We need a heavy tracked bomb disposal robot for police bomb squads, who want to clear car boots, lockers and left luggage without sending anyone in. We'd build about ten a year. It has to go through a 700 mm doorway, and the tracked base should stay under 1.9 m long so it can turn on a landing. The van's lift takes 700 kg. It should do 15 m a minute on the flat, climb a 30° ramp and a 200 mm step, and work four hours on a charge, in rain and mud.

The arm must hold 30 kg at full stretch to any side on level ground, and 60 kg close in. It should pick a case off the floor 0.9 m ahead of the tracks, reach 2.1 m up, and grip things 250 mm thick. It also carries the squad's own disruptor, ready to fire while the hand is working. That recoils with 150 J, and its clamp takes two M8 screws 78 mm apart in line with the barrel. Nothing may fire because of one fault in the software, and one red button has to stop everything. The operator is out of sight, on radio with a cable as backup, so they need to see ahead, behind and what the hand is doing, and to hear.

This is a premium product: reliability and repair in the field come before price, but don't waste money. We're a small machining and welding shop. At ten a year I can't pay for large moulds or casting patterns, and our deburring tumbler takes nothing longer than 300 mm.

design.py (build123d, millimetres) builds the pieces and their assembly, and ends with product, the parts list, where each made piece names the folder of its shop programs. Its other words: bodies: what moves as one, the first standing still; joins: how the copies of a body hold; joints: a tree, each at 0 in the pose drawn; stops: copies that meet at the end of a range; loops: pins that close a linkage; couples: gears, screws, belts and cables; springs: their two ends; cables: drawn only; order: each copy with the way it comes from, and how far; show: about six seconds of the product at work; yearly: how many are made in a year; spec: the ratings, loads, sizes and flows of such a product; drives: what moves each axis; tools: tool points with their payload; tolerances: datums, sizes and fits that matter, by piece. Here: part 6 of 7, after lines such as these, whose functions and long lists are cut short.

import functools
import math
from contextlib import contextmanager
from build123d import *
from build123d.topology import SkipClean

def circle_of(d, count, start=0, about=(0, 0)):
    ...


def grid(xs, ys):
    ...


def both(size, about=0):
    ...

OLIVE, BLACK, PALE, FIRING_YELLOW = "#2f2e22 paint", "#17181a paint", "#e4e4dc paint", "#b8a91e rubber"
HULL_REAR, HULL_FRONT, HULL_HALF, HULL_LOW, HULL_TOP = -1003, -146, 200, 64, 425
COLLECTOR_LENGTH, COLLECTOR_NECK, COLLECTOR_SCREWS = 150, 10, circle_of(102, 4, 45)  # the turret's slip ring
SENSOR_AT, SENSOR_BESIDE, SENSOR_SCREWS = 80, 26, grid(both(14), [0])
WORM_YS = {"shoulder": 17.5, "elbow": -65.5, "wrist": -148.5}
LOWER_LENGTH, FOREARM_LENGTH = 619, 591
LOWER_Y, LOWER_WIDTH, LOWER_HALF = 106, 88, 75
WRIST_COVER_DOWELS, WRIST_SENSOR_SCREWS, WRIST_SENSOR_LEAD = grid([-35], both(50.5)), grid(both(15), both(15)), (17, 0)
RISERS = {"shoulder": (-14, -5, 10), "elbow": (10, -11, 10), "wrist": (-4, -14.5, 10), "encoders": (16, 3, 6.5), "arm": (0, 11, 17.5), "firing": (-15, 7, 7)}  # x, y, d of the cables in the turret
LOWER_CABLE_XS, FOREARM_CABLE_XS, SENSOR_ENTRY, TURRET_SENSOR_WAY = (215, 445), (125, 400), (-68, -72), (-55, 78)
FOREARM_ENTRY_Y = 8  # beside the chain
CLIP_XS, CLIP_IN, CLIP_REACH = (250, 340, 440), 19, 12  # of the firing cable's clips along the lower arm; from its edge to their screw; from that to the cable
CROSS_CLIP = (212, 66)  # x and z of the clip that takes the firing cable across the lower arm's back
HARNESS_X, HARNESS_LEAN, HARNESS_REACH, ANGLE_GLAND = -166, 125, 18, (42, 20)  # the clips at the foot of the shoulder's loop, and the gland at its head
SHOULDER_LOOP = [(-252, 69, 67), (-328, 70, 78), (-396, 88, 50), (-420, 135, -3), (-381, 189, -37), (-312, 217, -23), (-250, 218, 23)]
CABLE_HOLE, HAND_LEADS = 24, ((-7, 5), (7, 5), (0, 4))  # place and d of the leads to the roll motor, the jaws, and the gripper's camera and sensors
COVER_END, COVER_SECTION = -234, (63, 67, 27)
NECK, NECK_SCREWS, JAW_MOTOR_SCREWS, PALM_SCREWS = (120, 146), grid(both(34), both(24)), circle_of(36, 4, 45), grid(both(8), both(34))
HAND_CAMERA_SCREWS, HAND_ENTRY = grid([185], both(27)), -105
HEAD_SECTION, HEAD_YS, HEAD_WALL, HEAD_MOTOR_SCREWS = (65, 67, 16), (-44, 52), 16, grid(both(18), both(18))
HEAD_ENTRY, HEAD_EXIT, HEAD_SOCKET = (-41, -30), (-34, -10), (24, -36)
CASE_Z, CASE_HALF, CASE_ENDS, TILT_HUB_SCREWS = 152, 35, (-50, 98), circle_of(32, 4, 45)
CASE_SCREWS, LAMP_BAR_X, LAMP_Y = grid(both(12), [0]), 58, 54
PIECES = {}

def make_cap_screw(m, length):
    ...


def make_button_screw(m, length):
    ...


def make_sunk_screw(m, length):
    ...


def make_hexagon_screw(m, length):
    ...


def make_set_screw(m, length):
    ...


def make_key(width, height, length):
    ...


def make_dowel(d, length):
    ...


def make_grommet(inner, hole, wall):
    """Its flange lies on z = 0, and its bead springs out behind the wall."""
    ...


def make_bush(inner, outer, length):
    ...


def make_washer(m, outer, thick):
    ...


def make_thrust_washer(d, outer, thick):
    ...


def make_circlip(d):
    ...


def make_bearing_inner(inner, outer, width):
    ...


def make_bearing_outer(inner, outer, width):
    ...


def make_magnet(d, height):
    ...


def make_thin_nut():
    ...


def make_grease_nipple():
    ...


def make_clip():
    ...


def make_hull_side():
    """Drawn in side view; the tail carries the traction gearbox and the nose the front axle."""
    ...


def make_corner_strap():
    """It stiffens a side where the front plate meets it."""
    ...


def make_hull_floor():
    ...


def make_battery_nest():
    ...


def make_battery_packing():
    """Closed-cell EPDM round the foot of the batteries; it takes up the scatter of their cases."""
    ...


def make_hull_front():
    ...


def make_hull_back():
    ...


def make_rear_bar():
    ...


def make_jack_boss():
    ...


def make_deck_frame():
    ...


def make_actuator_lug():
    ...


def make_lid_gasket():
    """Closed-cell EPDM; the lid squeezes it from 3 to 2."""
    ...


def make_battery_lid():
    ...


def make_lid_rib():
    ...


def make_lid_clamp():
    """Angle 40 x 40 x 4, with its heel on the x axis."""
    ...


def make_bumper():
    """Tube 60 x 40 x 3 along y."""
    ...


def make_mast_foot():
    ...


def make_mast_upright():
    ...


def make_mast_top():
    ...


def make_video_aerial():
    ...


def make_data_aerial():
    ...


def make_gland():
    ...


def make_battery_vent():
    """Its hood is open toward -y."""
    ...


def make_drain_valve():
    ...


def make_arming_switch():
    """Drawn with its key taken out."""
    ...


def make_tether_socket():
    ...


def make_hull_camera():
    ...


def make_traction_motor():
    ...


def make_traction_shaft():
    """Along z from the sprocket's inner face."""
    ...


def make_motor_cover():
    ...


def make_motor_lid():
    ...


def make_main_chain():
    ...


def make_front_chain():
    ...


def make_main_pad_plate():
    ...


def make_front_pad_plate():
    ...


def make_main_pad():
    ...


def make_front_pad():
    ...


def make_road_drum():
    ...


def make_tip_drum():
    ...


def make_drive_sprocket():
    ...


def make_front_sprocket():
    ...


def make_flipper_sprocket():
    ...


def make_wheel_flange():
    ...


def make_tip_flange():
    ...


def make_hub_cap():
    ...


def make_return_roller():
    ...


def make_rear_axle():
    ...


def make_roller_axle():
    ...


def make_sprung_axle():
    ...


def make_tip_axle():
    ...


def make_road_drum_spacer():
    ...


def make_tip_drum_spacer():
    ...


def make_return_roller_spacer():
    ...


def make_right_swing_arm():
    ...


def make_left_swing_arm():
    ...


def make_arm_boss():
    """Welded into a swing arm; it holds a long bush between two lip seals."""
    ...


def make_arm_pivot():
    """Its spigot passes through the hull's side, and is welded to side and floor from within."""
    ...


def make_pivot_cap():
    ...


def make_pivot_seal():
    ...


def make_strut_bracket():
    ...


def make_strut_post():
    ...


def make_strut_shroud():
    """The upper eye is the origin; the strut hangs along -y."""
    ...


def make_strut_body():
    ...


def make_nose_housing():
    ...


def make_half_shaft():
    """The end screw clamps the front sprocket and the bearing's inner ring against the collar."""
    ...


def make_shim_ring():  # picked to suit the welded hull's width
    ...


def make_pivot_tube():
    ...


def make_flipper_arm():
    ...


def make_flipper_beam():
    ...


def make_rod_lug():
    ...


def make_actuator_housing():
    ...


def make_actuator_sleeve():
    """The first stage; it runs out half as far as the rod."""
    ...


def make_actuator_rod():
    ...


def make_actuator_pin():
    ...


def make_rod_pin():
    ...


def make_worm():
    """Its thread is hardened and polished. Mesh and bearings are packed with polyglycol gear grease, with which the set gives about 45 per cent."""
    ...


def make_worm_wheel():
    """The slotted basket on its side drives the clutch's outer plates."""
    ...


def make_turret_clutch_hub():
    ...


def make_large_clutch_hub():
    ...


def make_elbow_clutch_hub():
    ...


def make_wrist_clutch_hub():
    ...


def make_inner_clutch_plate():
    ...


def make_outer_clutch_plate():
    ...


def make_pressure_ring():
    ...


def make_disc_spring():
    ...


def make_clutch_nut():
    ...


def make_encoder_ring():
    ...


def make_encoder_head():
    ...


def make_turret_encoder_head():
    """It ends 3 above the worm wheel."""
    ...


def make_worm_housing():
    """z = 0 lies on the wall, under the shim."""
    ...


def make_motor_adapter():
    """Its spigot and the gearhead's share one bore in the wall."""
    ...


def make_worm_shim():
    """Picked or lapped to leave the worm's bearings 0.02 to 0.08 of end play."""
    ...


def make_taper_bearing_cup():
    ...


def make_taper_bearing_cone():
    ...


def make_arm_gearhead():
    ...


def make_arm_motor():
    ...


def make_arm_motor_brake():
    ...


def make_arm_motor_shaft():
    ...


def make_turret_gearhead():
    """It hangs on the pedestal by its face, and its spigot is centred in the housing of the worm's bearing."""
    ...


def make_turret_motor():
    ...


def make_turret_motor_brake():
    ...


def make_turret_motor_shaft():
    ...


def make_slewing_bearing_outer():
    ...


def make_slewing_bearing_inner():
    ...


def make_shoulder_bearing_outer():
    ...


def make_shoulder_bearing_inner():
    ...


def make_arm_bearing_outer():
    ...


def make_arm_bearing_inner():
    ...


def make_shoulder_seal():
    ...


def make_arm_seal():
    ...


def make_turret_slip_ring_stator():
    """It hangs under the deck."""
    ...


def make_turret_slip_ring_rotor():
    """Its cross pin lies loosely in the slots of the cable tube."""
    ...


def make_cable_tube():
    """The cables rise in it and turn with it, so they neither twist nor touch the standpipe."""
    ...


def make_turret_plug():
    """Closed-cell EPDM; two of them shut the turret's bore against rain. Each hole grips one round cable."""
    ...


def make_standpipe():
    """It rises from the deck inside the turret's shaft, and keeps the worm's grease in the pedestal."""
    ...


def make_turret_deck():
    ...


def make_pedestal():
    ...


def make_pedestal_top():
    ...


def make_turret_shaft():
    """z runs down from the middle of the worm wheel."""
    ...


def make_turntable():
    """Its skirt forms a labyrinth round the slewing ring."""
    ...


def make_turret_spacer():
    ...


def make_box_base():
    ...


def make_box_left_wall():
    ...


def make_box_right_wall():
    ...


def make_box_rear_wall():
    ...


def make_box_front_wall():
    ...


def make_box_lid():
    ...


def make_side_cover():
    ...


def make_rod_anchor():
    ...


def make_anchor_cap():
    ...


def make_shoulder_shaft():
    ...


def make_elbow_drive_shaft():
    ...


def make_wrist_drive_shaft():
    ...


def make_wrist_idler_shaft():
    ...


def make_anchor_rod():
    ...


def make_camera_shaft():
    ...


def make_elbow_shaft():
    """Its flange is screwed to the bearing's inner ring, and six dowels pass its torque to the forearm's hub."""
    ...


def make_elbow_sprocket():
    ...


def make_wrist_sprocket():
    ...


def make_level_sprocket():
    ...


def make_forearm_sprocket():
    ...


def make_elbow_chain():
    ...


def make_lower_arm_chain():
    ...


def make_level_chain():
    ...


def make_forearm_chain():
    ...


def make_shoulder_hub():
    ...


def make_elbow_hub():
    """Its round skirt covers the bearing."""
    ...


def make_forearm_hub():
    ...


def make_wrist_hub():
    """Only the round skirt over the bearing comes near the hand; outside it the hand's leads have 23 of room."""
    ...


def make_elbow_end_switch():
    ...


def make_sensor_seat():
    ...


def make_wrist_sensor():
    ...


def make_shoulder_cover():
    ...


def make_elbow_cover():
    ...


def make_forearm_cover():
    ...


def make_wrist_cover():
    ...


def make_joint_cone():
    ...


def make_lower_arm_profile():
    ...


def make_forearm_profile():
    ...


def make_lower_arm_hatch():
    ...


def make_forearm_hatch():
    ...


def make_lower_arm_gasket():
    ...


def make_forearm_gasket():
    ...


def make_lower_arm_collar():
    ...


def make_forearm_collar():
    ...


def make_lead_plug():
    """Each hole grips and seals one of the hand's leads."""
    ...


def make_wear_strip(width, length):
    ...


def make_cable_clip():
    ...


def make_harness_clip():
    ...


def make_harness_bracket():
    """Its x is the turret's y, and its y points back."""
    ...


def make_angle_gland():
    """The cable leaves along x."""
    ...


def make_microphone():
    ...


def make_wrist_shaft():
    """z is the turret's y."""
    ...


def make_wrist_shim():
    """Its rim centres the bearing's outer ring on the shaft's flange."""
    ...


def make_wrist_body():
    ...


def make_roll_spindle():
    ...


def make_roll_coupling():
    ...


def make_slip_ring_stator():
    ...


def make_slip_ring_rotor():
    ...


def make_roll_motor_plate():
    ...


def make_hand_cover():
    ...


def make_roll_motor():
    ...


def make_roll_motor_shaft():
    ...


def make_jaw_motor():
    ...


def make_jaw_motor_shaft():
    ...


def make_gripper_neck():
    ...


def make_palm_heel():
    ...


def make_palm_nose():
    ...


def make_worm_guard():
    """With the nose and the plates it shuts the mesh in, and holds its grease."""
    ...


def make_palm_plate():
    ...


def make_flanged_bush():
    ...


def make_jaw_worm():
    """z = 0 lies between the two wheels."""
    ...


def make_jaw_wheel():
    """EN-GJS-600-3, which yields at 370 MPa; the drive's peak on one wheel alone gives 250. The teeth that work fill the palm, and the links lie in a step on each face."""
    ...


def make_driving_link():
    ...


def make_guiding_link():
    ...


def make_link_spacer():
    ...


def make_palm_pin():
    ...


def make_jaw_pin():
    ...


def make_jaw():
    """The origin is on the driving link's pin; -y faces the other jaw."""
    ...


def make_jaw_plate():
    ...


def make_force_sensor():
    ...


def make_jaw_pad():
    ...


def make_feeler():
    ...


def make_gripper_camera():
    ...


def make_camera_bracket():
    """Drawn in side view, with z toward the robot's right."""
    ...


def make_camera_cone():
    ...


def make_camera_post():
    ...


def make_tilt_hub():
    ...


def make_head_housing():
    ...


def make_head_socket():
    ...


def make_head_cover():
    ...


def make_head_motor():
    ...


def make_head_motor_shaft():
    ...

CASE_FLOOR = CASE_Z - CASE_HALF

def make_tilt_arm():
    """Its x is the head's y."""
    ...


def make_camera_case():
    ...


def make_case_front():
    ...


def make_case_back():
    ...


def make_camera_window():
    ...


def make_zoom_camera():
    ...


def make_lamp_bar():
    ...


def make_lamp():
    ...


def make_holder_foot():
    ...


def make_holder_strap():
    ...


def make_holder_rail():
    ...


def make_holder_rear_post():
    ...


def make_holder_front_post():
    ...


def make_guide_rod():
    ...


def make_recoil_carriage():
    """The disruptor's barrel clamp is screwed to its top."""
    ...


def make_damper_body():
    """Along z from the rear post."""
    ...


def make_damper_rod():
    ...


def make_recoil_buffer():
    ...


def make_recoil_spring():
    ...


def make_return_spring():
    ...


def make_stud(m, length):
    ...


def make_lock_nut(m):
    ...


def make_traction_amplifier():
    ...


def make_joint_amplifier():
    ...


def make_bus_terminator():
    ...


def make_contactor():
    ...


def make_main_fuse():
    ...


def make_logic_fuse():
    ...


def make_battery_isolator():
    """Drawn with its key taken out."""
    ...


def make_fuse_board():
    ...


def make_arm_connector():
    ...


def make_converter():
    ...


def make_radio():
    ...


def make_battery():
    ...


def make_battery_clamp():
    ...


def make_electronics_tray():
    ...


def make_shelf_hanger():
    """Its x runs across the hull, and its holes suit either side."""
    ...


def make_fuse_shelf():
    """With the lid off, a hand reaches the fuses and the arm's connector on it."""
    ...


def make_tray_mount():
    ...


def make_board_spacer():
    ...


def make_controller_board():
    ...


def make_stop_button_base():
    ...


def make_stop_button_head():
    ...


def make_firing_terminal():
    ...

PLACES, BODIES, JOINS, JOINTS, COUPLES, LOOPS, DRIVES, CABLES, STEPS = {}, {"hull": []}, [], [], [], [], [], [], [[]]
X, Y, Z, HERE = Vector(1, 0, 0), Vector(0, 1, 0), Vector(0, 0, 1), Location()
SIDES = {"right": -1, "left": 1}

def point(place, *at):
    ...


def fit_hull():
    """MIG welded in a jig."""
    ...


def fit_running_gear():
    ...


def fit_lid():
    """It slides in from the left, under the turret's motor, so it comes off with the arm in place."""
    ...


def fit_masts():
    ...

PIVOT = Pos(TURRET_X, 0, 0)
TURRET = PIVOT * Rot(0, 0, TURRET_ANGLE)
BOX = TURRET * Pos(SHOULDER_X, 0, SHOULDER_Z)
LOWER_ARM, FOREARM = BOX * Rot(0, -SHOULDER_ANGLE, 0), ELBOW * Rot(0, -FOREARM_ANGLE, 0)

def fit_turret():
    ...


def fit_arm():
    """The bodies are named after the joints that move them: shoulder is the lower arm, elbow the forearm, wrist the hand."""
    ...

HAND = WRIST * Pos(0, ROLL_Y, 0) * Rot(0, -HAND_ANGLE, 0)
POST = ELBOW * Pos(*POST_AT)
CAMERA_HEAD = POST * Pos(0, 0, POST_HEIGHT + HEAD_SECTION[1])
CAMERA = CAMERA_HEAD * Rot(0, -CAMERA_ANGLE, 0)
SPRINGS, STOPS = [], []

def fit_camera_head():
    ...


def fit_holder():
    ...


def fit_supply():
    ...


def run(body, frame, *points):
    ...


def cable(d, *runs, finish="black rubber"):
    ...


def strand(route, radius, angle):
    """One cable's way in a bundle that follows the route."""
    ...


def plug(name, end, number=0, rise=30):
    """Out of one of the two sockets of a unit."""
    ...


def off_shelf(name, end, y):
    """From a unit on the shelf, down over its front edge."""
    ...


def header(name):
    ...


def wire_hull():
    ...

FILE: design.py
def wire_arm():
    """Every cable of the arm starts at the arm's connector, so deck and arm lift off as one."""
    def riser(name):
        """From the slip ring's rotor up the cable tube."""
        return run("turret", TURRET, *[(*RISERS[name][:2], z) for z in (HULL_TOP + COLLECTOR_NECK, 560, 585, 592)])

    for x, y, d in RISERS.values():
        foot = HULL_TOP - COLLECTOR_LENGTH
        cable(d, off_shelf("Arm connector", 1, 80 + y), run("hull", PIVOT, (x / 2 - 30, y + 40, foot - 48), (x, y, foot - 8), (x, y, foot)))
    socket = off_shelf("Arm connector", -1, -45)
    for number, d in enumerate((10, 10, 10, 5, 5, 4, 4), 2):
        cable(d, socket, plug("Joint amplifier", 1, number)[::-1])
    for d, end in ((6, plug("Radio", -1, rise=70)), (4, header("sensors"))):
        cable(d, socket, run("hull", HERE, (-300, -30, 235)), end[::-1], finish="grey rubber")
    cable(7, socket, run("hull", HERE, (-310, -15, 230)), header("firing")[::-1], finish=FIRING_YELLOW)
    encoders = riser("encoders") + run("turret", BOX, *[(x, *SENSOR_ENTRY) for x in (-140, -126, -98, -86)])
    cable(RISERS["encoders"][2], encoders)
    for number, (name, y_motor) in enumerate(WORM_YS.items()):
        x, y, d = RISERS[name]
        cable(d, riser(name), run("turret", TURRET, (x - 18, 0.3 * y_motor + y, 665), (-65, 0.85 * y_motor, 712)), run("turret", PLACES["Arm motor"][number], (55, 0, 185), (55, 0, 214)))
        cable(3, encoders[-2:], run("turret", BOX, *[(x, y_motor + SENSOR_BESIDE, z) for x, z in ((-70, -84), (-35, -82), (-8, -82))]))
    cable(3, off_shelf("Arm connector", 1, 50)[:3], run("hull", PIVOT, *[(*TURRET_SENSOR_WAY, z) for z in (408, 430, 490)], (-28, SENSOR_AT, 510), (-8, SENSOR_AT, 510)))
    middle = LOWER_Y + LOWER_WIDTH / 2
    (first, last), (entry, exit) = LOWER_CABLE_XS, FOREARM_CABLE_XS
    # The shoulder's loop is clamped at both ends and 620 long. It runs to the arm's outer face, so it passes over the hub and stays clear of the box
    reach, outside = ANGLE_GLAND[0], LOWER_Y + LOWER_WIDTH
    clipped = [run("turret", place, (x, -HARNESS_REACH, RISERS["arm"][2] / 2 + 2.5))[0] for place, x in grid(PLACES["Harness clip"][::-1], (8, -8))]
    shoulder_loop = clipped + run("turret", BOX, *SHOULDER_LOOP) + run("shoulder", LOWER_ARM, *[(first, outside + ANGLE_GLAND[1], reach + z) for z in (20, 0)])
    harness = riser("arm") + run("turret", BOX, (-163, 40, -55)) + shoulder_loop
    harness += run("shoulder", LOWER_ARM, (first, outside + ANGLE_GLAND[1], 14), *[(first, outside + y, 0) for y in (6, -10)], (first + 40, middle, 0), (last - 40, middle, 0), *[(last, LOWER_Y + y, 0) for y in (14, 3, -8)])
    cable(RISERS["arm"][2], harness)  # one round, water-blocked cable as far as the second grommet, where its leads part
    cable(3, harness[-2:-4:-1], run("shoulder", LOWER_ARM, (last + 35, 138, 0), (535, 120, 0)), run("shoulder", PLACES["Elbow end switch"][0], (66, 0, 5)))
    elbow_loop = harness[-2:] + run("shoulder", LOWER_ARM, (last + 12, 80, 28), (525, 72, 78), (610, 64, 94), (684, 60, 62), (710, 54, 0)) + run("elbow", FOREARM, (-22, 46, 88))
    ways = [strand(elbow_loop, 6.5, angle) for angle in (225, 270, 315, 180)]
    forearm = run("elbow", FOREARM, (45, 26, 116), (entry - 28, 12, 118), *[(entry, FOREARM_ENTRY_Y, z) for z in (82, 70, 45)], (entry + 40, FOREARM_ENTRY_Y, 0))
    cable(12, strand(elbow_loop, 2.5, 90), forearm)  # round as far as the forearm's inside
    tails = [((-130, 46, 8), (-200, 50, 10), (-207, 40, 0), (-207, 31, 0))] + [((-108, 36, 30), (-106, 0, 46), (-90, y, 39), (-68, y, 39)) for y in both(2.4, -14)]
    gap = -36  # the wrist's loop hangs here, between forearm and hand; it is 300 long, and the wrist's ends take 250
    for (u, d), tail in zip(HAND_LEADS, tails):
        wrist_loop = run("elbow", FOREARM, (exit + u - 25, FOREARM_ENTRY_Y + 4, 0), *[(exit + u, y, 0) for y in (-6, -13, -18)], (exit + u - 2, gap, -22), (exit + u - 4, gap, -85), (exit + 43, gap, u - 128), (exit + 90 - u, gap, -80))
        wrist_loop += run("wrist", HAND, (HAND_ENTRY - u, COVER_SECTION[0] + 13, -20), *[(HAND_ENTRY - u, COVER_SECTION[0] + y, 0) for y in (2, -2, -7)], *tail)
        cable(d, forearm[-1:], wrist_loop)
    cable(3, forearm[-1:], run("elbow", FOREARM, (exit - 35, 26, 0), (510, 52, 0), (548, 56, 0), (566, 60, 0)), run("elbow", PLACES["Wrist sensor"][0], *[(*WRIST_SENSOR_LEAD, z) for z in (-11, 0)]))
    cable(4, run("roll", HAND, (-60, 0, 23.5), (-48, 0, 23.5), (-42, 0, 22.5), (-26, 0, 12), (-10, 0, 10)))
    cable(3, run("roll", HAND, (-60, 0, 23.5), (-42, 0, 23.5), (0, 0, 23), (40, 0, 24), (100, 0, 26.5), (NECK[0], 0, 28), (NECK[1], 0, 28), (152, 0, 40)))
    for name, side in SIDES.items():  # to the force sensors, between the plates and round the jaw wheels
        palm = run("roll", HAND, (NECK[1], 0, 28), *[(x, side * y, z) for x, y, z in ((149, 12, 28), (149, 44, 28), (151, 58, 16), (170, 56, 0), (260, 70, 0), (305, 92, 0), (350, 76, 0))])
        cable(2, palm, run(f"{name} jaw", HAND, *[(x, side * y, 0) for x, y in ((480, 34), (510, 27), (535, 26), (550, 27.5))]))
    tails = [((-20, 10, -10), (0, 0, -12), (0, 0, -26)), ((-34, -5, -18), (0, -8, 0), (0, 11, 0)), ((-44, 10, -15), (*HEAD_EXIT, 45), (*HEAD_EXIT, 63), (*HEAD_EXIT, 85), (-66, 40, 125))]
    for k, (u, v) in enumerate(circle_of(5, 3)):  # to the pan motor, the tilt motor and the camera
        x, z = HEAD_ENTRY[0] + u, HEAD_ENTRY[1] + v
        loop = run("camera post", POST, (25 + u, 115 + v, -15), (30 + u, 170 + v, 5), (-5 + u, 195 + v, 55), (-35 + u, 160 + v, 98))
        head = run("pan", CAMERA_HEAD, *[(x, y, z) for y in (95, 60, 44, 28)], *tails[k]) + run("tilt", CAMERA, *[(x, 0, CASE_Z - 12) for x in (-85, -57, -22)]) * (k == 2)
        cable(4, ways[k], loop, head)
    cable(3, run("pan", CAMERA_HEAD, (HEAD_ENTRY[0], 44, HEAD_ENTRY[1]), (-43, 28, -33), (8 - HEAD_SECTION[0], *HEAD_SOCKET)))
    for y in both(LAMP_Y):
        cable(2, run("tilt", CAMERA, *[(x, y / 18, CASE_Z - 12) for x in (-22, -50, -62)], (-68, 0.5 * y, CASE_FLOOR + 21), (-40, y, CASE_FLOOR + 21), (LAMP_BAR_X - 34, y, CASE_FLOOR + 21)))
    cable(3, ways[3][:-4], run("shoulder", PLACES["Microphone"][0], (28, 0, 18), (8, 0, 18)))
    # The firing cable is tied beside the shoulder's loop and clipped along the lower arm. It crosses the elbow on its axis, so no move of the arm pulls on it
    edge, faces = CLIP_IN - CLIP_REACH - LOWER_HALF, both(LOWER_WIDTH / 2 + 6, middle)
    clips = [[(x + end, y, edge) for end in both(8)] for x, y in zip(CLIP_XS, (faces[0], *faces))]
    cross = CROSS_CLIP[0] - CLIP_REACH
    cable(7, riser("firing"), run("turret", BOX, (-186, 34, -55), (-196, 62, -10)), strand(run("turret", BOX, *SHOULDER_LOOP), 12.5, 180),
          run("shoulder", LOWER_ARM, (cross - 1, 199, 95), *[(cross, LOWER_Y + CROSS_CLIP[1] + y, LOWER_HALF + 6) for y in (10, -10, -40)], (cross - 1, 102, 81), (cross - 4, 90, 55), (188, 96, 10), (190, 97, -40), *clips[0], *clips[1], (376, 102, -82), (390, middle, -84), (404, 198, -82), *clips[2], (520, 226, -52), (578, 256, -26), (LOWER_LENGTH, 262, 0)),
          run("elbow", FOREARM, (-12, 258, 55), (30, 240, 115), (100, 190, 160), (160, 135, 170)), run("elbow", PLACES["Firing terminal"][0], (0, 0, 42), (0, 0, 16)), finish=FIRING_YELLOW)


fit_hull()
fit_supply()
fit_running_gear()
fit_turret()
fit_arm()
fit_camera_head()
fit_holder()
fit_lid()
fit_masts()
wire_hull()
wire_arm()


if __name__ == "__main__":
    assembly = Compound(children=[
        *[place * make_hull_floor() for place in PLACES["Hull floor"]],  # Hull floor
        *[place * make_battery_nest() for place in PLACES["Battery nest"]],  # Battery nest
        *[place * make_hull_side() for place in PLACES["Hull side"]],  # Hull side
        *[place * make_arm_pivot() for place in PLACES["Arm pivot"]],  # Arm pivot
        *[place * make_corner_strap() for place in PLACES["Corner strap"]],  # Corner strap
        *[place * make_hull_front() for place in PLACES["Hull front"]],  # Hull front
        *[place * make_hull_back() for place in PLACES["Hull back"]],  # Hull back
        *[place * make_deck_frame() for place in PLACES["Deck frame"]],  # Deck frame
        *[place * make_actuator_lug() for place in PLACES["Actuator lug"]],  # Actuator lug
        *[place * make_rear_bar() for place in PLACES["Rear bar"]],  # Rear bar
        *[place * make_jack_boss() for place in PLACES["Jack boss"]],  # Jack boss
        *[place * make_button_screw(6, 8) for place in PLACES["Button screw M6x8"]],  # Button screw M6x8
        *[place * make_button_screw(5, 6) for place in PLACES["Button screw M5x6"]],  # Button screw M5x6
        *[place * make_hull_camera() for place in PLACES["Hull camera"]],  # Hull camera
        *[place * make_button_screw(5, 12) for place in PLACES["Button screw M5x12"]],  # Button screw M5x12
        *[place * make_gland() for place in PLACES["Gland"]],  # Gland
        *[place * make_battery_vent() for place in PLACES["Battery vent"]],  # Battery vent
        *[place * make_button_screw(4, 8) for place in PLACES["Button screw M4x8"]],  # Button screw M4x8
        *[place * make_tether_socket() for place in PLACES["Tether socket"]],  # Tether socket
        *[place * make_arming_switch() for place in PLACES["Arming switch"]],  # Arming switch
        *[place * make_drain_valve() for place in PLACES["Drain valve"]],  # Drain valve
        *[place * make_rear_axle() for place in PLACES["Rear axle"]],  # Rear axle
        *[place * make_washer(12, 35, 5) for place in PLACES["Washer 12x35x5"]],  # Washer 12x35x5
        *[place * make_hexagon_screw(12, 25) for place in PLACES["Hexagon screw M12x25"]],  # Hexagon screw M12x25
        *[place * make_roller_axle() for place in PLACES["Roller axle"]],  # Roller axle
        *[place * make_tray_mount() for place in PLACES["Tray mount"]],  # Tray mount
        *[place * make_electronics_tray() for place in PLACES["Electronics tray"]],  # Electronics tray
        *[place * make_traction_amplifier() for place in PLACES["Traction amplifier"]],  # Traction amplifier
        *[place * make_contactor() for place in PLACES["Contactor"]],  # Contactor
        *[place * make_joint_amplifier() for place in PLACES["Joint amplifier"]],  # Joint amplifier
        *[place * make_converter() for place in PLACES["Converter"]],  # Converter
        *[place * make_bus_terminator() for place in PLACES["Bus terminator"]],  # Bus terminator
        *[place * make_radio() for place in PLACES["Radio"]],  # Radio
        *[place * make_board_spacer() for place in PLACES["Board spacer"]],  # Board spacer
        *[place * make_controller_board() for place in PLACES["Controller board"]],  # Controller board
        *[place * make_button_screw(3, 16) for place in PLACES["Button screw M3x16"]],  # Button screw M3x16
        *[place * make_cap_screw(5, 25) for place in PLACES["Cap screw M5x25"]],  # Cap screw M5x25
        *[place * make_shelf_hanger() for place in PLACES["Shelf hanger"]],  # Shelf hanger
        *[place * make_fuse_shelf() for place in PLACES["Fuse shelf"]],  # Fuse shelf
        *[place * make_fuse_board() for place in PLACES["Fuse board"]],  # Fuse board
        *[place * make_main_fuse() for place in PLACES["Main fuse"]],  # Main fuse
        *[place * make_logic_fuse() for place in PLACES["Logic fuse"]],  # Logic fuse
        *[place * make_arm_connector() for place in PLACES["Arm connector"]],  # Arm connector
        *[place * make_button_screw(5, 10) for place in PLACES["Button screw M5x10"]],  # Button screw M5x10
        *[place * make_battery_isolator() for place in PLACES["Battery isolator"]],  # Battery isolator
        *[place * make_battery_packing() for place in PLACES["Battery packing"]],  # Battery packing
        *[place * make_battery() for place in PLACES["Battery"]],  # Battery
        *[place * make_stud(8, 300) for place in PLACES["Stud M8x300"]],  # Stud M8x300
        *[place * make_battery_clamp() for place in PLACES["Battery clamp"]],  # Battery clamp
        *[place * make_lock_nut(8) for place in PLACES["Lock nut M8"]],  # Lock nut M8
        *[place * make_pivot_tube() for place in PLACES["Pivot tube"]],  # Pivot tube
        *[place * make_flipper_arm() for place in PLACES["Flipper arm"]],  # Flipper arm
        *[place * make_flipper_beam() for place in PLACES["Flipper beam"]],  # Flipper beam
        *[place * make_rod_lug() for place in PLACES["Rod lug"]],  # Rod lug
        *[place * make_button_screw(8, 12) for place in PLACES["Button screw M8x12"]],  # Button screw M8x12
        *[place * make_bush(35, 39, 30) for place in PLACES["Bush 35x39x30"]],  # Bush 35x39x30
        *[place * make_flipper_sprocket() for place in PLACES["Flipper sprocket"]],  # Flipper sprocket
        *[place * make_wheel_flange() for place in PLACES["Wheel flange"]],  # Wheel flange
        *[place * make_button_screw(8, 16) for place in PLACES["Button screw M8x16"]],  # Button screw M8x16
        *[place * make_actuator_housing() for place in PLACES["Actuator housing"]],  # Actuator housing
        *[place * make_actuator_sleeve() for place in PLACES["Actuator sleeve"]],  # Actuator sleeve
        *[place * make_actuator_rod() for place in PLACES["Actuator rod"]],  # Actuator rod
        *[place * make_actuator_pin() for place in PLACES["Actuator pin"]],  # Actuator pin
        *[place * make_clip() for place in PLACES["Clip"]],  # Clip
        *[place * make_rod_pin() for place in PLACES["Rod pin"]],  # Rod pin
        *[place * make_nose_housing() for place in PLACES["Nose housing"]],  # Nose housing
        *[place * make_bearing_inner(35, 72, 17) for place in PLACES["Bearing inner 35x72x17"]],  # Bearing inner 35x72x17
        *[place * make_bearing_outer(35, 72, 17) for place in PLACES["Bearing outer 35x72x17"]],  # Bearing outer 35x72x17
        *[place * make_half_shaft() for place in PLACES["Half shaft"]],  # Half shaft
        *[place * make_shim_ring() for place in PLACES["Shim ring"]],  # Shim ring
        *[place * make_key(10, 8, 50) for place in PLACES["Key 10x8x50"]],  # Key 10x8x50
        *[place * make_cap_screw(6, 12) for place in PLACES["Cap screw M6x12"]],  # Cap screw M6x12
        *[place * make_front_sprocket() for place in PLACES["Front sprocket"]],  # Front sprocket
        *[place * make_washer(10, 44, 3) for place in PLACES["Washer 10x44x3"]],  # Washer 10x44x3
        *[place * make_button_screw(10, 20) for place in PLACES["Button screw M10x20"]],  # Button screw M10x20
        *[place * make_hub_cap() for place in PLACES["Hub cap"]],  # Hub cap
        *[place * make_set_screw(8, 20) for place in PLACES["Set screw M8x20"]],  # Set screw M8x20
        *[place * make_tip_axle() for place in PLACES["Tip axle"]],  # Tip axle
        *[place * make_tip_drum() for place in PLACES["Tip drum"]],  # Tip drum
        *[place * make_bearing_inner(25, 52, 15) for place in PLACES["Bearing inner 25x52x15"]],  # Bearing inner 25x52x15
        *[place * make_bearing_outer(25, 52, 15) for place in PLACES["Bearing outer 25x52x15"]],  # Bearing outer 25x52x15
        *[place * make_tip_drum_spacer() for place in PLACES["Tip drum spacer"]],  # Tip drum spacer
        *[place * make_tip_flange() for place in PLACES["Tip flange"]],  # Tip flange
        *[place * make_washer(10, 30, 3) for place in PLACES["Washer 10x30x3"]],  # Washer 10x30x3
        *[place * make_hexagon_screw(10, 35) for place in PLACES["Hexagon screw M10x35"]],  # Hexagon screw M10x35
        *[place * make_thin_nut() for place in PLACES["Thin nut"]],  # Thin nut
        *[place * make_traction_motor() for place in PLACES["Traction motor"]],  # Traction motor
        *[place * make_traction_shaft() for place in PLACES["Traction shaft"]],  # Traction shaft
        *[place * make_hexagon_screw(10, 25) for place in PLACES["Hexagon screw M10x25"]],  # Hexagon screw M10x25
        *[place * make_drive_sprocket() for place in PLACES["Drive sprocket"]],  # Drive sprocket
        *[place * make_motor_cover() for place in PLACES["Motor cover"]],  # Motor cover
        *[place * make_motor_lid() for place in PLACES["Motor lid"]],  # Motor lid
        *[place * make_bumper() for place in PLACES["Bumper"]],  # Bumper
        *[place * make_cap_screw(8, 16) for place in PLACES["Cap screw M8x16"]],  # Cap screw M8x16
        *[place * make_road_drum() for place in PLACES["Road drum"]],  # Road drum
        *[place * make_road_drum_spacer() for place in PLACES["Road drum spacer"]],  # Road drum spacer
        *[place * make_return_roller() for place in PLACES["Return roller"]],  # Return roller
        *[place * make_return_roller_spacer() for place in PLACES["Return roller spacer"]],  # Return roller spacer
        *[place * make_thrust_washer(30, 46, 1) for place in PLACES["Thrust washer 30x46x1"]],  # Thrust washer 30x46x1
        *[place * make_right_swing_arm() for place in PLACES["Right swing arm"]],  # Right swing arm
        *[place * make_arm_boss() for place in PLACES["Arm boss"]],  # Arm boss
        *[place * make_bush(30, 34, 40) for place in PLACES["Bush 30x34x40"]],  # Bush 30x34x40
        *[place * make_pivot_seal() for place in PLACES["Pivot seal"]],  # Pivot seal
        *[place * make_sprung_axle() for place in PLACES["Sprung axle"]],  # Sprung axle
        *[place * make_strut_post() for place in PLACES["Strut post"]],  # Strut post
        *[place * make_sunk_screw(12, 30) for place in PLACES["Sunk screw M12x30"]],  # Sunk screw M12x30
        *[place * make_pivot_cap() for place in PLACES["Pivot cap"]],  # Pivot cap
        *[place * make_strut_bracket() for place in PLACES["Strut bracket"]],  # Strut bracket
        *[place * make_strut_shroud() for place in PLACES["Strut shroud"]],  # Strut shroud
        *[place * make_strut_body() for place in PLACES["Strut body"]],  # Strut body
        *[place * make_washer(8, 24, 3) for place in PLACES["Washer 8x24x3"]],  # Washer 8x24x3
        *[place * make_front_chain() for place in PLACES["Front chain"]],  # Front chain
        *[place * make_front_pad_plate() for place in PLACES["Front pad plate"]],  # Front pad plate
        *[place * make_front_pad() for place in PLACES["Front pad"]],  # Front pad
        *[place * make_main_chain() for place in PLACES["Main chain"]],  # Main chain
        *[place * make_main_pad_plate() for place in PLACES["Main pad plate"]],  # Main pad plate
        *[place * make_main_pad() for place in PLACES["Main pad"]],  # Main pad
        *[place * make_left_swing_arm() for place in PLACES["Left swing arm"]],  # Left swing arm
        *[place * make_turret_deck() for place in PLACES["Turret deck"]],  # Turret deck
        *[place * make_grommet(3, 11, 10) for place in PLACES["Grommet 3x11x10"]],  # Grommet 3x11x10
        *[place * make_stop_button_base() for place in PLACES["Stop button base"]],  # Stop button base
        *[place * make_stop_button_head() for place in PLACES["Stop button head"]],  # Stop button head
        *[place * make_turret_slip_ring_stator() for place in PLACES["Turret slip ring stator"]],  # Turret slip ring stator
        *[place * make_turret_slip_ring_rotor() for place in PLACES["Turret slip ring rotor"]],  # Turret slip ring rotor
        *[place * make_cap_screw(5, 14) for place in PLACES["Cap screw M5x14"]],  # Cap screw M5x14
        *[place * make_sunk_screw(8, 20) for place in PLACES["Sunk screw M8x20"]],  # Sunk screw M8x20
        *[place * make_pedestal() for place in PLACES["Pedestal"]],  # Pedestal
        *[place * make_worm() for place in PLACES["Worm"]],  # Worm
        *[place * make_taper_bearing_cone() for place in PLACES["Taper bearing cone"]],  # Taper bearing cone
        *[place * make_taper_bearing_cup() for place in PLACES["Taper bearing cup"]],  # Taper bearing cup
        *[place * make_worm_housing() for place in PLACES["Worm housing"]],  # Worm housing
        *[place * make_worm_shim() for place in PLACES["Worm shim"]],  # Worm shim
        *[place * make_dowel(6, 24) for place in PLACES["Dowel 6x24"]],  # Dowel 6x24
        *[place * make_button_screw(6, 30) for place in PLACES["Button screw M6x30"]],  # Button screw M6x30
        *[place * make_sunk_screw(6, 30) for place in PLACES["Sunk screw M6x30"]],  # Sunk screw M6x30
        *[place * make_turret_gearhead() for place in PLACES["Turret gearhead"]],  # Turret gearhead
        *[place * make_turret_motor() for place in PLACES["Turret motor"]],  # Turret motor
        *[place * make_turret_motor_brake() for place in PLACES["Turret motor brake"]],  # Turret motor brake
        *[place * make_turret_motor_shaft() for place in PLACES["Turret motor shaft"]],  # Turret motor shaft
        *[place * make_cap_screw(6, 90) for place in PLACES["Cap screw M6x90"]],  # Cap screw M6x90
        *[place * make_dowel(6, 32) for place in PLACES["Dowel 6x32"]],  # Dowel 6x32
        *[place * make_pedestal_top() for place in PLACES["Pedestal top"]],  # Pedestal top
        *[place * make_grease_nipple() for place in PLACES["Grease nipple"]],  # Grease nipple
        *[place * make_slewing_bearing_outer() for place in PLACES["Slewing bearing outer"]],  # Slewing bearing outer
        *[place * make_slewing_bearing_inner() for place in PLACES["Slewing bearing inner"]],  # Slewing bearing inner
        *[place * make_cap_screw(8, 25) for place in PLACES["Cap screw M8x25"]],  # Cap screw M8x25
        *[place * make_turret_shaft() for place in PLACES["Turret shaft"]],  # Turret shaft
        *[place * make_cap_screw(8, 20) for place in PLACES["Cap screw M8x20"]],  # Cap screw M8x20
        *[place * make_turret_encoder_head() for place in PLACES["Turret encoder head"]],  # Turret encoder head
        *[place * make_cap_screw(4, 12) for place in PLACES["Cap screw M4x12"]],  # Cap screw M4x12
        *[place * make_turret_clutch_hub() for place in PLACES["Turret clutch hub"]],  # Turret clutch hub
        *[place * make_encoder_ring() for place in PLACES["Encoder ring"]],  # Encoder ring
        *[place * make_worm_wheel() for place in PLACES["Worm wheel"]],  # Worm wheel
        *[place * make_inner_clutch_plate() for place in PLACES["Inner clutch plate"]],  # Inner clutch plate
        *[place * make_outer_clutch_plate() for place in PLACES["Outer clutch plate"]],  # Outer clutch plate
        *[place * make_pressure_ring() for place in PLACES["Pressure ring"]],  # Pressure ring
        *[place * make_disc_spring() for place in PLACES["Disc spring"]],  # Disc spring
        *[place * make_clutch_nut() for place in PLACES["Clutch nut"]],  # Clutch nut
        *[place * make_circlip(75) for place in PLACES["Circlip 75"]],  # Circlip 75
        *[place * make_dowel(8, 24) for place in PLACES["Dowel 8x24"]],  # Dowel 8x24
        *[place * make_cap_screw(8, 120) for place in PLACES["Cap screw M8x120"]],  # Cap screw M8x120
        *[place * make_standpipe() for place in PLACES["Standpipe"]],  # Standpipe
        *[place * make_turret_spacer() for place in PLACES["Turret spacer"]],  # Turret spacer
        *[place * make_cable_tube() for place in PLACES["Cable tube"]],  # Cable tube
        *[place * make_box_left_wall() for place in PLACES["Box left wall"]],  # Box left wall
        *[place * make_shoulder_bearing_outer() for place in PLACES["Shoulder bearing outer"]],  # Shoulder bearing outer
        *[place * make_shoulder_bearing_inner() for place in PLACES["Shoulder bearing inner"]],  # Shoulder bearing inner
        *[place * make_shoulder_seal() for place in PLACES["Shoulder seal"]],  # Shoulder seal
        *[place * make_shoulder_hub() for place in PLACES["Shoulder hub"]],  # Shoulder hub
        *[place * make_shoulder_shaft() for place in PLACES["Shoulder shaft"]],  # Shoulder shaft
        *[place * make_bush(55, 60, 30) for place in PLACES["Bush 55x60x30"]],  # Bush 55x60x30
        *[place * make_sunk_screw(5, 40) for place in PLACES["Sunk screw M5x40"]],  # Sunk screw M5x40
        *[place * make_large_clutch_hub() for place in PLACES["Large clutch hub"]],  # Large clutch hub
        *[place * make_elbow_drive_shaft() for place in PLACES["Elbow drive shaft"]],  # Elbow drive shaft
        *[place * make_thrust_washer(55, 78, 2) for place in PLACES["Thrust washer 55x78x2"]],  # Thrust washer 55x78x2
        *[place * make_elbow_clutch_hub() for place in PLACES["Elbow clutch hub"]],  # Elbow clutch hub
        *[place * make_circlip(55) for place in PLACES["Circlip 55"]],  # Circlip 55
        *[place * make_wrist_drive_shaft() for place in PLACES["Wrist drive shaft"]],  # Wrist drive shaft
        *[place * make_bush(20, 23, 20) for place in PLACES["Bush 20x23x20"]],  # Bush 20x23x20
        *[place * make_thrust_washer(35, 52, 2) for place in PLACES["Thrust washer 35x52x2"]],  # Thrust washer 35x52x2
        *[place * make_wrist_clutch_hub() for place in PLACES["Wrist clutch hub"]],  # Wrist clutch hub
        *[place * make_circlip(35) for place in PLACES["Circlip 35"]],  # Circlip 35
        *[place * make_box_base() for place in PLACES["Box base"]],  # Box base
        *[place * make_encoder_head() for place in PLACES["Encoder head"]],  # Encoder head
        *[place * make_box_rear_wall() for place in PLACES["Box rear wall"]],  # Box rear wall
        *[place * make_motor_adapter() for place in PLACES["Motor adapter"]],  # Motor adapter
        *[place * make_arm_gearhead() for place in PLACES["Arm gearhead"]],  # Arm gearhead
        *[place * make_arm_motor() for place in PLACES["Arm motor"]],  # Arm motor
        *[place * make_arm_motor_brake() for place in PLACES["Arm motor brake"]],  # Arm motor brake
        *[place * make_arm_motor_shaft() for place in PLACES["Arm motor shaft"]],  # Arm motor shaft
        *[place * make_cap_screw(6, 45) for place in PLACES["Cap screw M6x45"]],  # Cap screw M6x45
        *[place * make_dowel(6, 16) for place in PLACES["Dowel 6x16"]],  # Dowel 6x16
        *[place * make_box_front_wall() for place in PLACES["Box front wall"]],  # Box front wall
        *[place * make_box_right_wall() for place in PLACES["Box right wall"]],  # Box right wall
        *[place * make_sunk_screw(10, 35) for place in PLACES["Sunk screw M10x35"]],  # Sunk screw M10x35
        *[place * make_button_screw(6, 25) for place in PLACES["Button screw M6x25"]],  # Button screw M6x25
        *[place * make_cap_screw(6, 20) for place in PLACES["Cap screw M6x20"]],  # Cap screw M6x20
        *[place * make_button_screw(6, 40) for place in PLACES["Button screw M6x40"]],  # Button screw M6x40
        *[place * make_box_lid() for place in PLACES["Box lid"]],  # Box lid
        *[place * make_cap_screw(5, 16) for place in PLACES["Cap screw M5x16"]],  # Cap screw M5x16
        *[place * make_anchor_rod() for place in PLACES["Anchor rod"]],  # Anchor rod
        *[place * make_thrust_washer(20, 35, 2) for place in PLACES["Thrust washer 20x35x2"]],  # Thrust washer 20x35x2
        *[place * make_key(6, 6, 20) for place in PLACES["Key 6x6x20"]],  # Key 6x6x20
        *[place * make_side_cover() for place in PLACES["Side cover"]],  # Side cover
        *[place * make_rod_anchor() for place in PLACES["Rod anchor"]],  # Rod anchor
        *[place * make_button_screw(6, 12) for place in PLACES["Button screw M6x12"]],  # Button screw M6x12
        *[place * make_anchor_cap() for place in PLACES["Anchor cap"]],  # Anchor cap
        *[place * make_button_screw(6, 10) for place in PLACES["Button screw M6x10"]],  # Button screw M6x10
        *[place * make_turntable() for place in PLACES["Turntable"]],  # Turntable
        *[place * make_cap_screw(3, 18) for place in PLACES["Cap screw M3x18"]],  # Cap screw M3x18
        *[place * make_cap_screw(8, 30) for place in PLACES["Cap screw M8x30"]],  # Cap screw M8x30
        *[place * make_turret_plug() for place in PLACES["Turret plug"]],  # Turret plug
        *[place * make_harness_bracket() for place in PLACES["Harness bracket"]],  # Harness bracket
        *[place * make_harness_clip() for place in PLACES["Harness clip"]],  # Harness clip
        *[place * make_elbow_sprocket() for place in PLACES["Elbow sprocket"]],  # Elbow sprocket
        *[place * make_set_screw(5, 8) for place in PLACES["Set screw M5x8"]],  # Set screw M5x8
        *[place * make_wrist_sprocket() for place in PLACES["Wrist sprocket"]],  # Wrist sprocket
        *[place * make_key(6, 6, 16) for place in PLACES["Key 6x6x16"]],  # Key 6x6x16
        *[place * make_level_sprocket() for place in PLACES["Level sprocket"]],  # Level sprocket
        *[place * make_lower_arm_profile() for place in PLACES["Lower arm profile"]],  # Lower arm profile
        *[place * make_wear_strip(65, 429) for place in PLACES["Wear strip 65x429"]],  # Wear strip 65x429
        *[place * make_wear_strip(65, 231) for place in PLACES["Wear strip 65x231"]],  # Wear strip 65x231
        *[place * make_wear_strip(65, 78) for place in PLACES["Wear strip 65x78"]],  # Wear strip 65x78
        *[place * make_lower_arm_collar() for place in PLACES["Lower arm collar"]],  # Lower arm collar
        *[place * make_angle_gland() for place in PLACES["Angle gland"]],  # Angle gland
        *[place * make_grommet(17.5, 24, 5) for place in PLACES["Grommet 17.5x24x5"]],  # Grommet 17.5x24x5
        *[place * make_dowel(10, 20) for place in PLACES["Dowel 10x20"]],  # Dowel 10x20
        *[place * make_button_screw(8, 20) for place in PLACES["Button screw M8x20"]],  # Button screw M8x20
        *[place * make_cable_clip() for place in PLACES["Cable clip"]],  # Cable clip
        *[place * make_elbow_hub() for place in PLACES["Elbow hub"]],  # Elbow hub
        *[place * make_elbow_shaft() for place in PLACES["Elbow shaft"]],  # Elbow shaft
        *[place * make_sunk_screw(5, 16) for place in PLACES["Sunk screw M5x16"]],  # Sunk screw M5x16
        *[place * make_magnet(5, 2) for place in PLACES["Magnet 5x2"]],  # Magnet 5x2
        *[place * make_elbow_end_switch() for place in PLACES["Elbow end switch"]],  # Elbow end switch
        *[place * make_cap_screw(3, 10) for place in PLACES["Cap screw M3x10"]],  # Cap screw M3x10
        *[place * make_forearm_hub() for place in PLACES["Forearm hub"]],  # Forearm hub
        *[place * make_dowel(8, 20) for place in PLACES["Dowel 8x20"]],  # Dowel 8x20
        *[place * make_sunk_screw(5, 20) for place in PLACES["Sunk screw M5x20"]],  # Sunk screw M5x20
        *[place * make_wrist_idler_shaft() for place in PLACES["Wrist idler shaft"]],  # Wrist idler shaft
        *[place * make_camera_shaft() for place in PLACES["Camera shaft"]],  # Camera shaft
        *[place * make_forearm_sprocket() for place in PLACES["Forearm sprocket"]],  # Forearm sprocket
        *[place * make_microphone() for place in PLACES["Microphone"]],  # Microphone
        *[place * make_elbow_chain() for place in PLACES["Elbow chain"]],  # Elbow chain
        *[place * make_lower_arm_chain() for place in PLACES["Lower arm chain"]],  # Lower arm chain
        *[place * make_level_chain() for place in PLACES["Level chain"]],  # Level chain
        *[place * make_lower_arm_gasket() for place in PLACES["Lower arm gasket"]],  # Lower arm gasket
        *[place * make_lower_arm_hatch() for place in PLACES["Lower arm hatch"]],  # Lower arm hatch
        *[place * make_button_screw(4, 12) for place in PLACES["Button screw M4x12"]],  # Button screw M4x12
        *[place * make_shoulder_cover() for place in PLACES["Shoulder cover"]],  # Shoulder cover
        *[place * make_joint_cone() for place in PLACES["Joint cone"]],  # Joint cone
        *[place * make_button_screw(5, 16) for place in PLACES["Button screw M5x16"]],  # Button screw M5x16
        *[place * make_elbow_cover() for place in PLACES["Elbow cover"]],  # Elbow cover
        *[place * make_bush(20, 23, 10) for place in PLACES["Bush 20x23x10"]],  # Bush 20x23x10
        *[place * make_forearm_profile() for place in PLACES["Forearm profile"]],  # Forearm profile
        *[place * make_wear_strip(38, 505) for place in PLACES["Wear strip 38x505"]],  # Wear strip 38x505
        *[place * make_wear_strip(38, 231) for place in PLACES["Wear strip 38x231"]],  # Wear strip 38x231
        *[place * make_wear_strip(38, 170) for place in PLACES["Wear strip 38x170"]],  # Wear strip 38x170
        *[place * make_forearm_collar() for place in PLACES["Forearm collar"]],  # Forearm collar
        *[place * make_lead_plug() for place in PLACES["Lead plug"]],  # Lead plug
        *[place * make_wrist_hub() for place in PLACES["Wrist hub"]],  # Wrist hub
        *[place * make_dowel(10, 18) for place in PLACES["Dowel 10x18"]],  # Dowel 10x18
        *[place * make_button_screw(8, 18) for place in PLACES["Button screw M8x18"]],  # Button screw M8x18
        *[place * make_arm_seal() for place in PLACES["Arm seal"]],  # Arm seal
        *[place * make_wrist_body() for place in PLACES["Wrist body"]],  # Wrist body
        *[place * make_bearing_inner(65, 85, 10) for place in PLACES["Bearing inner 65x85x10"]],  # Bearing inner 65x85x10

        *[place * make_bearing_outer(65, 85, 10) for place in PLACES["Bearing outer 65x85x10"]],  # Bearing outer 65x85x10
        *[place * make_gripper_neck() for place in PLACES["Gripper neck"]],  # Gripper neck
        *[place * make_jaw_motor() for place in PLACES["Jaw motor"]],  # Jaw motor
        *[place * make_jaw_motor_shaft() for place in PLACES["Jaw motor shaft"]],  # Jaw motor shaft
        *[place * make_sunk_screw(4, 14) for place in PLACES["Sunk screw M4x14"]],  # Sunk screw M4x14
        *[place * make_palm_heel() for place in PLACES["Palm heel"]],  # Palm heel
        *[place * make_cap_screw(6, 30) for place in PLACES["Cap screw M6x30"]],  # Cap screw M6x30
        *[place * make_flanged_bush() for place in PLACES["Flanged bush"]],  # Flanged bush
        *[place * make_jaw_worm() for place in PLACES["Jaw worm"]],  # Jaw worm
        *[place * make_worm_guard() for place in PLACES["Worm guard"]],  # Worm guard
        *[place * make_dowel(5, 24) for place in PLACES["Dowel 5x24"]],  # Dowel 5x24
        *[place * make_palm_nose() for place in PLACES["Palm nose"]],  # Palm nose
        *[place * make_roll_spindle() for place in PLACES["Roll spindle"]],  # Roll spindle
        *[place * make_palm_plate() for place in PLACES["Palm plate"]],  # Palm plate
        *[place * make_sunk_screw(6, 20) for place in PLACES["Sunk screw M6x20"]],  # Sunk screw M6x20
        *[place * make_jaw_wheel() for place in PLACES["Jaw wheel"]],  # Jaw wheel
        *[place * make_bush(12, 14, 15) for place in PLACES["Bush 12x14x15"]],  # Bush 12x14x15
        *[place * make_driving_link() for place in PLACES["Driving link"]],  # Driving link
        *[place * make_sunk_screw(8, 16) for place in PLACES["Sunk screw M8x16"]],  # Sunk screw M8x16
        *[place * make_jaw() for place in PLACES["Jaw"]],  # Jaw
        *[place * make_link_spacer() for place in PLACES["Link spacer"]],  # Link spacer
        *[place * make_guiding_link() for place in PLACES["Guiding link"]],  # Guiding link
        *[place * make_jaw_pin() for place in PLACES["Jaw pin"]],  # Jaw pin
        *[place * make_jaw_plate() for place in PLACES["Jaw plate"]],  # Jaw plate
        *[place * make_button_screw(4, 18) for place in PLACES["Button screw M4x18"]],  # Button screw M4x18
        *[place * make_force_sensor() for place in PLACES["Force sensor"]],  # Force sensor
        *[place * make_jaw_pad() for place in PLACES["Jaw pad"]],  # Jaw pad
        *[place * make_feeler() for place in PLACES["Feeler"]],  # Feeler
        *[place * make_set_screw(3, 5) for place in PLACES["Set screw M3x5"]],  # Set screw M3x5
        *[place * make_palm_pin() for place in PLACES["Palm pin"]],  # Palm pin
        *[place * make_dowel(10, 50) for place in PLACES["Dowel 10x50"]],  # Dowel 10x50
        *[place * make_gripper_camera() for place in PLACES["Gripper camera"]],  # Gripper camera
        *[place * make_roll_coupling() for place in PLACES["Roll coupling"]],  # Roll coupling
        *[place * make_cap_screw(4, 16) for place in PLACES["Cap screw M4x16"]],  # Cap screw M4x16
        *[place * make_slip_ring_stator() for place in PLACES["Slip ring stator"]],  # Slip ring stator
        *[place * make_slip_ring_rotor() for place in PLACES["Slip ring rotor"]],  # Slip ring rotor
        *[place * make_set_screw(4, 6) for place in PLACES["Set screw M4x6"]],  # Set screw M4x6
        *[place * make_roll_motor_plate() for place in PLACES["Roll motor plate"]],  # Roll motor plate
        *[place * make_roll_motor() for place in PLACES["Roll motor"]],  # Roll motor
        *[place * make_roll_motor_shaft() for place in PLACES["Roll motor shaft"]],  # Roll motor shaft
        *[place * make_key(5, 5, 20) for place in PLACES["Key 5x5x20"]],  # Key 5x5x20
        *[place * make_cap_screw(6, 22) for place in PLACES["Cap screw M6x22"]],  # Cap screw M6x22
        *[place * make_hand_cover() for place in PLACES["Hand cover"]],  # Hand cover
        *[place * make_wrist_shaft() for place in PLACES["Wrist shaft"]],  # Wrist shaft
        *[place * make_magnet(8, 3) for place in PLACES["Magnet 8x3"]],  # Magnet 8x3
        *[place * make_sunk_screw(8, 25) for place in PLACES["Sunk screw M8x25"]],  # Sunk screw M8x25
        *[place * make_wrist_shim() for place in PLACES["Wrist shim"]],  # Wrist shim
        *[place * make_arm_bearing_outer() for place in PLACES["Arm bearing outer"]],  # Arm bearing outer
        *[place * make_arm_bearing_inner() for place in PLACES["Arm bearing inner"]],  # Arm bearing inner
        *[place * make_cap_screw(5, 20) for place in PLACES["Cap screw M5x20"]],  # Cap screw M5x20
        *[place * make_cap_screw(5, 30) for place in PLACES["Cap screw M5x30"]],  # Cap screw M5x30
        *[place * make_forearm_chain() for place in PLACES["Forearm chain"]],  # Forearm chain
        *[place * make_forearm_gasket() for place in PLACES["Forearm gasket"]],  # Forearm gasket
        *[place * make_forearm_hatch() for place in PLACES["Forearm hatch"]],  # Forearm hatch
        *[place * make_forearm_cover() for place in PLACES["Forearm cover"]],  # Forearm cover
        *[place * make_wrist_cover() for place in PLACES["Wrist cover"]],  # Wrist cover
        *[place * make_dowel(5, 14) for place in PLACES["Dowel 5x14"]],  # Dowel 5x14
        *[place * make_sensor_seat() for place in PLACES["Sensor seat"]],  # Sensor seat
        *[place * make_wrist_sensor() for place in PLACES["Wrist sensor"]],  # Wrist sensor
        *[place * make_cap_screw(3, 16) for place in PLACES["Cap screw M3x16"]],  # Cap screw M3x16
        *[place * make_key(6, 6, 40) for place in PLACES["Key 6x6x40"]],  # Key 6x6x40
        *[place * make_camera_bracket() for place in PLACES["Camera bracket"]],  # Camera bracket
        *[place * make_set_screw(6, 20) for place in PLACES["Set screw M6x20"]],  # Set screw M6x20
        *[place * make_camera_cone() for place in PLACES["Camera cone"]],  # Camera cone
        *[place * make_camera_post() for place in PLACES["Camera post"]],  # Camera post
        *[place * make_head_housing() for place in PLACES["Head housing"]],  # Head housing
        *[place * make_bearing_inner(20, 37, 13) for place in PLACES["Bearing inner 20x37x13"]],  # Bearing inner 20x37x13
        *[place * make_bearing_outer(20, 37, 13) for place in PLACES["Bearing outer 20x37x13"]],  # Bearing outer 20x37x13
        *[place * make_head_motor() for place in PLACES["Head motor"]],  # Head motor
        *[place * make_head_motor_shaft() for place in PLACES["Head motor shaft"]],  # Head motor shaft
        *[place * make_sunk_screw(4, 25) for place in PLACES["Sunk screw M4x25"]],  # Sunk screw M4x25
        *[place * make_head_socket() for place in PLACES["Head socket"]],  # Head socket
        *[place * make_tilt_hub() for place in PLACES["Tilt hub"]],  # Tilt hub
        *[place * make_set_screw(5, 12) for place in PLACES["Set screw M5x12"]],  # Set screw M5x12
        *[place * make_grommet(9, 13, 16) for place in PLACES["Grommet 9x13x16"]],  # Grommet 9x13x16
        *[place * make_grommet(4, 7, 8) for place in PLACES["Grommet 4x7x8"]],  # Grommet 4x7x8
        *[place * make_head_cover() for place in PLACES["Head cover"]],  # Head cover
        *[place * make_camera_case() for place in PLACES["Camera case"]],  # Camera case
        *[place * make_zoom_camera() for place in PLACES["Zoom camera"]],  # Zoom camera
        *[place * make_case_front() for place in PLACES["Case front"]],  # Case front
        *[place * make_camera_window() for place in PLACES["Camera window"]],  # Camera window
        *[place * make_case_back() for place in PLACES["Case back"]],  # Case back
        *[place * make_grommet(8.5, 12.5, 17) for place in PLACES["Grommet 8.5x12.5x17"]],  # Grommet 8.5x12.5x17
        *[place * make_button_screw(3, 8) for place in PLACES["Button screw M3x8"]],  # Button screw M3x8
        *[place * make_tilt_arm() for place in PLACES["Tilt arm"]],  # Tilt arm
        *[place * make_lamp_bar() for place in PLACES["Lamp bar"]],  # Lamp bar
        *[place * make_lamp() for place in PLACES["Lamp"]],  # Lamp
        *[place * make_holder_rail() for place in PLACES["Holder rail"]],  # Holder rail
        *[place * make_holder_foot() for place in PLACES["Holder foot"]],  # Holder foot
        *[place * make_sunk_screw(8, 35) for place in PLACES["Sunk screw M8x35"]],  # Sunk screw M8x35
        *[place * make_stud(8, 215) for place in PLACES["Stud M8x215"]],  # Stud M8x215
        *[place * make_stud(8, 160) for place in PLACES["Stud M8x160"]],  # Stud M8x160
        *[place * make_holder_rear_post() for place in PLACES["Holder rear post"]],  # Holder rear post
        *[place * make_firing_terminal() for place in PLACES["Firing terminal"]],  # Firing terminal
        *[place * make_guide_rod() for place in PLACES["Guide rod"]],  # Guide rod
        *[place * make_recoil_spring() for place in PLACES["Recoil spring"]],  # Recoil spring
        *[place * make_recoil_carriage() for place in PLACES["Recoil carriage"]],  # Recoil carriage
        *[place * make_recoil_buffer() for place in PLACES["Recoil buffer"]],  # Recoil buffer
        *[place * make_damper_body() for place in PLACES["Damper body"]],  # Damper body
        *[place * make_damper_rod() for place in PLACES["Damper rod"]],  # Damper rod
        *[place * make_dowel(12, 32) for place in PLACES["Dowel 12x32"]],  # Dowel 12x32
        *[place * make_return_spring() for place in PLACES["Return spring"]],  # Return spring
        *[place * make_holder_front_post() for place in PLACES["Holder front post"]],  # Holder front post
        *[place * make_sunk_screw(8, 30) for place in PLACES["Sunk screw M8x30"]],  # Sunk screw M8x30
        *[place * make_holder_strap() for place in PLACES["Holder strap"]],  # Holder strap
        *[place * make_lid_gasket() for place in PLACES["Lid gasket"]],  # Lid gasket
        *[place * make_battery_lid() for place in PLACES["Battery lid"]],  # Battery lid
        *[place * make_lid_rib() for place in PLACES["Lid rib"]],  # Lid rib
        *[place * make_lid_clamp() for place in PLACES["Lid clamp"]],  # Lid clamp
        *[place * make_mast_foot() for place in PLACES["Mast foot"]],  # Mast foot
        *[place * make_mast_upright() for place in PLACES["Mast upright"]],  # Mast upright
        *[place * make_mast_top() for place in PLACES["Mast top"]],  # Mast top
        *[place * make_button_screw(6, 16) for place in PLACES["Button screw M6x16"]],  # Button screw M6x16
        *[place * make_data_aerial() for place in PLACES["Data aerial"]],  # Data aerial
        *[place * make_video_aerial() for place in PLACES["Video aerial"]],  # Video aerial
    ])

product = {
    "name": "Tracked bomb disposal robot",
    "yearly": 10,
    "pieces": PIECES,
    "bodies": BODIES,
    "joins": JOINS,
    "joints": JOINTS,
    "stops": STOPS,
    "loops": LOOPS,
    "couples": COUPLES,
    "springs": SPRINGS,
    "drives": DRIVES,
    # Each pair is lined up and screwed together; its dowel holes are then drilled and reamed through both, and it is marked and kept as a pair
    "tolerances": {"together": [["Forearm hub", "Elbow shaft"], ["Wrist hub", "Wrist cover"], ["Worm housing", "Box front wall"], ["Worm housing", "Pedestal"], ["Pedestal top", "Pedestal"],
                                ["Box left wall", "Box front wall"], ["Box right wall", "Box front wall"], ["Box right wall", "Box rear wall"]]},
    "tools": [{"on": "Palm nose-1", "at": point(HAND, 630, 0, 0), "payload_kg": 30}],  # the point between the pads; 30 kg at full reach. 60 kg close in ask 396 N m of the wrist
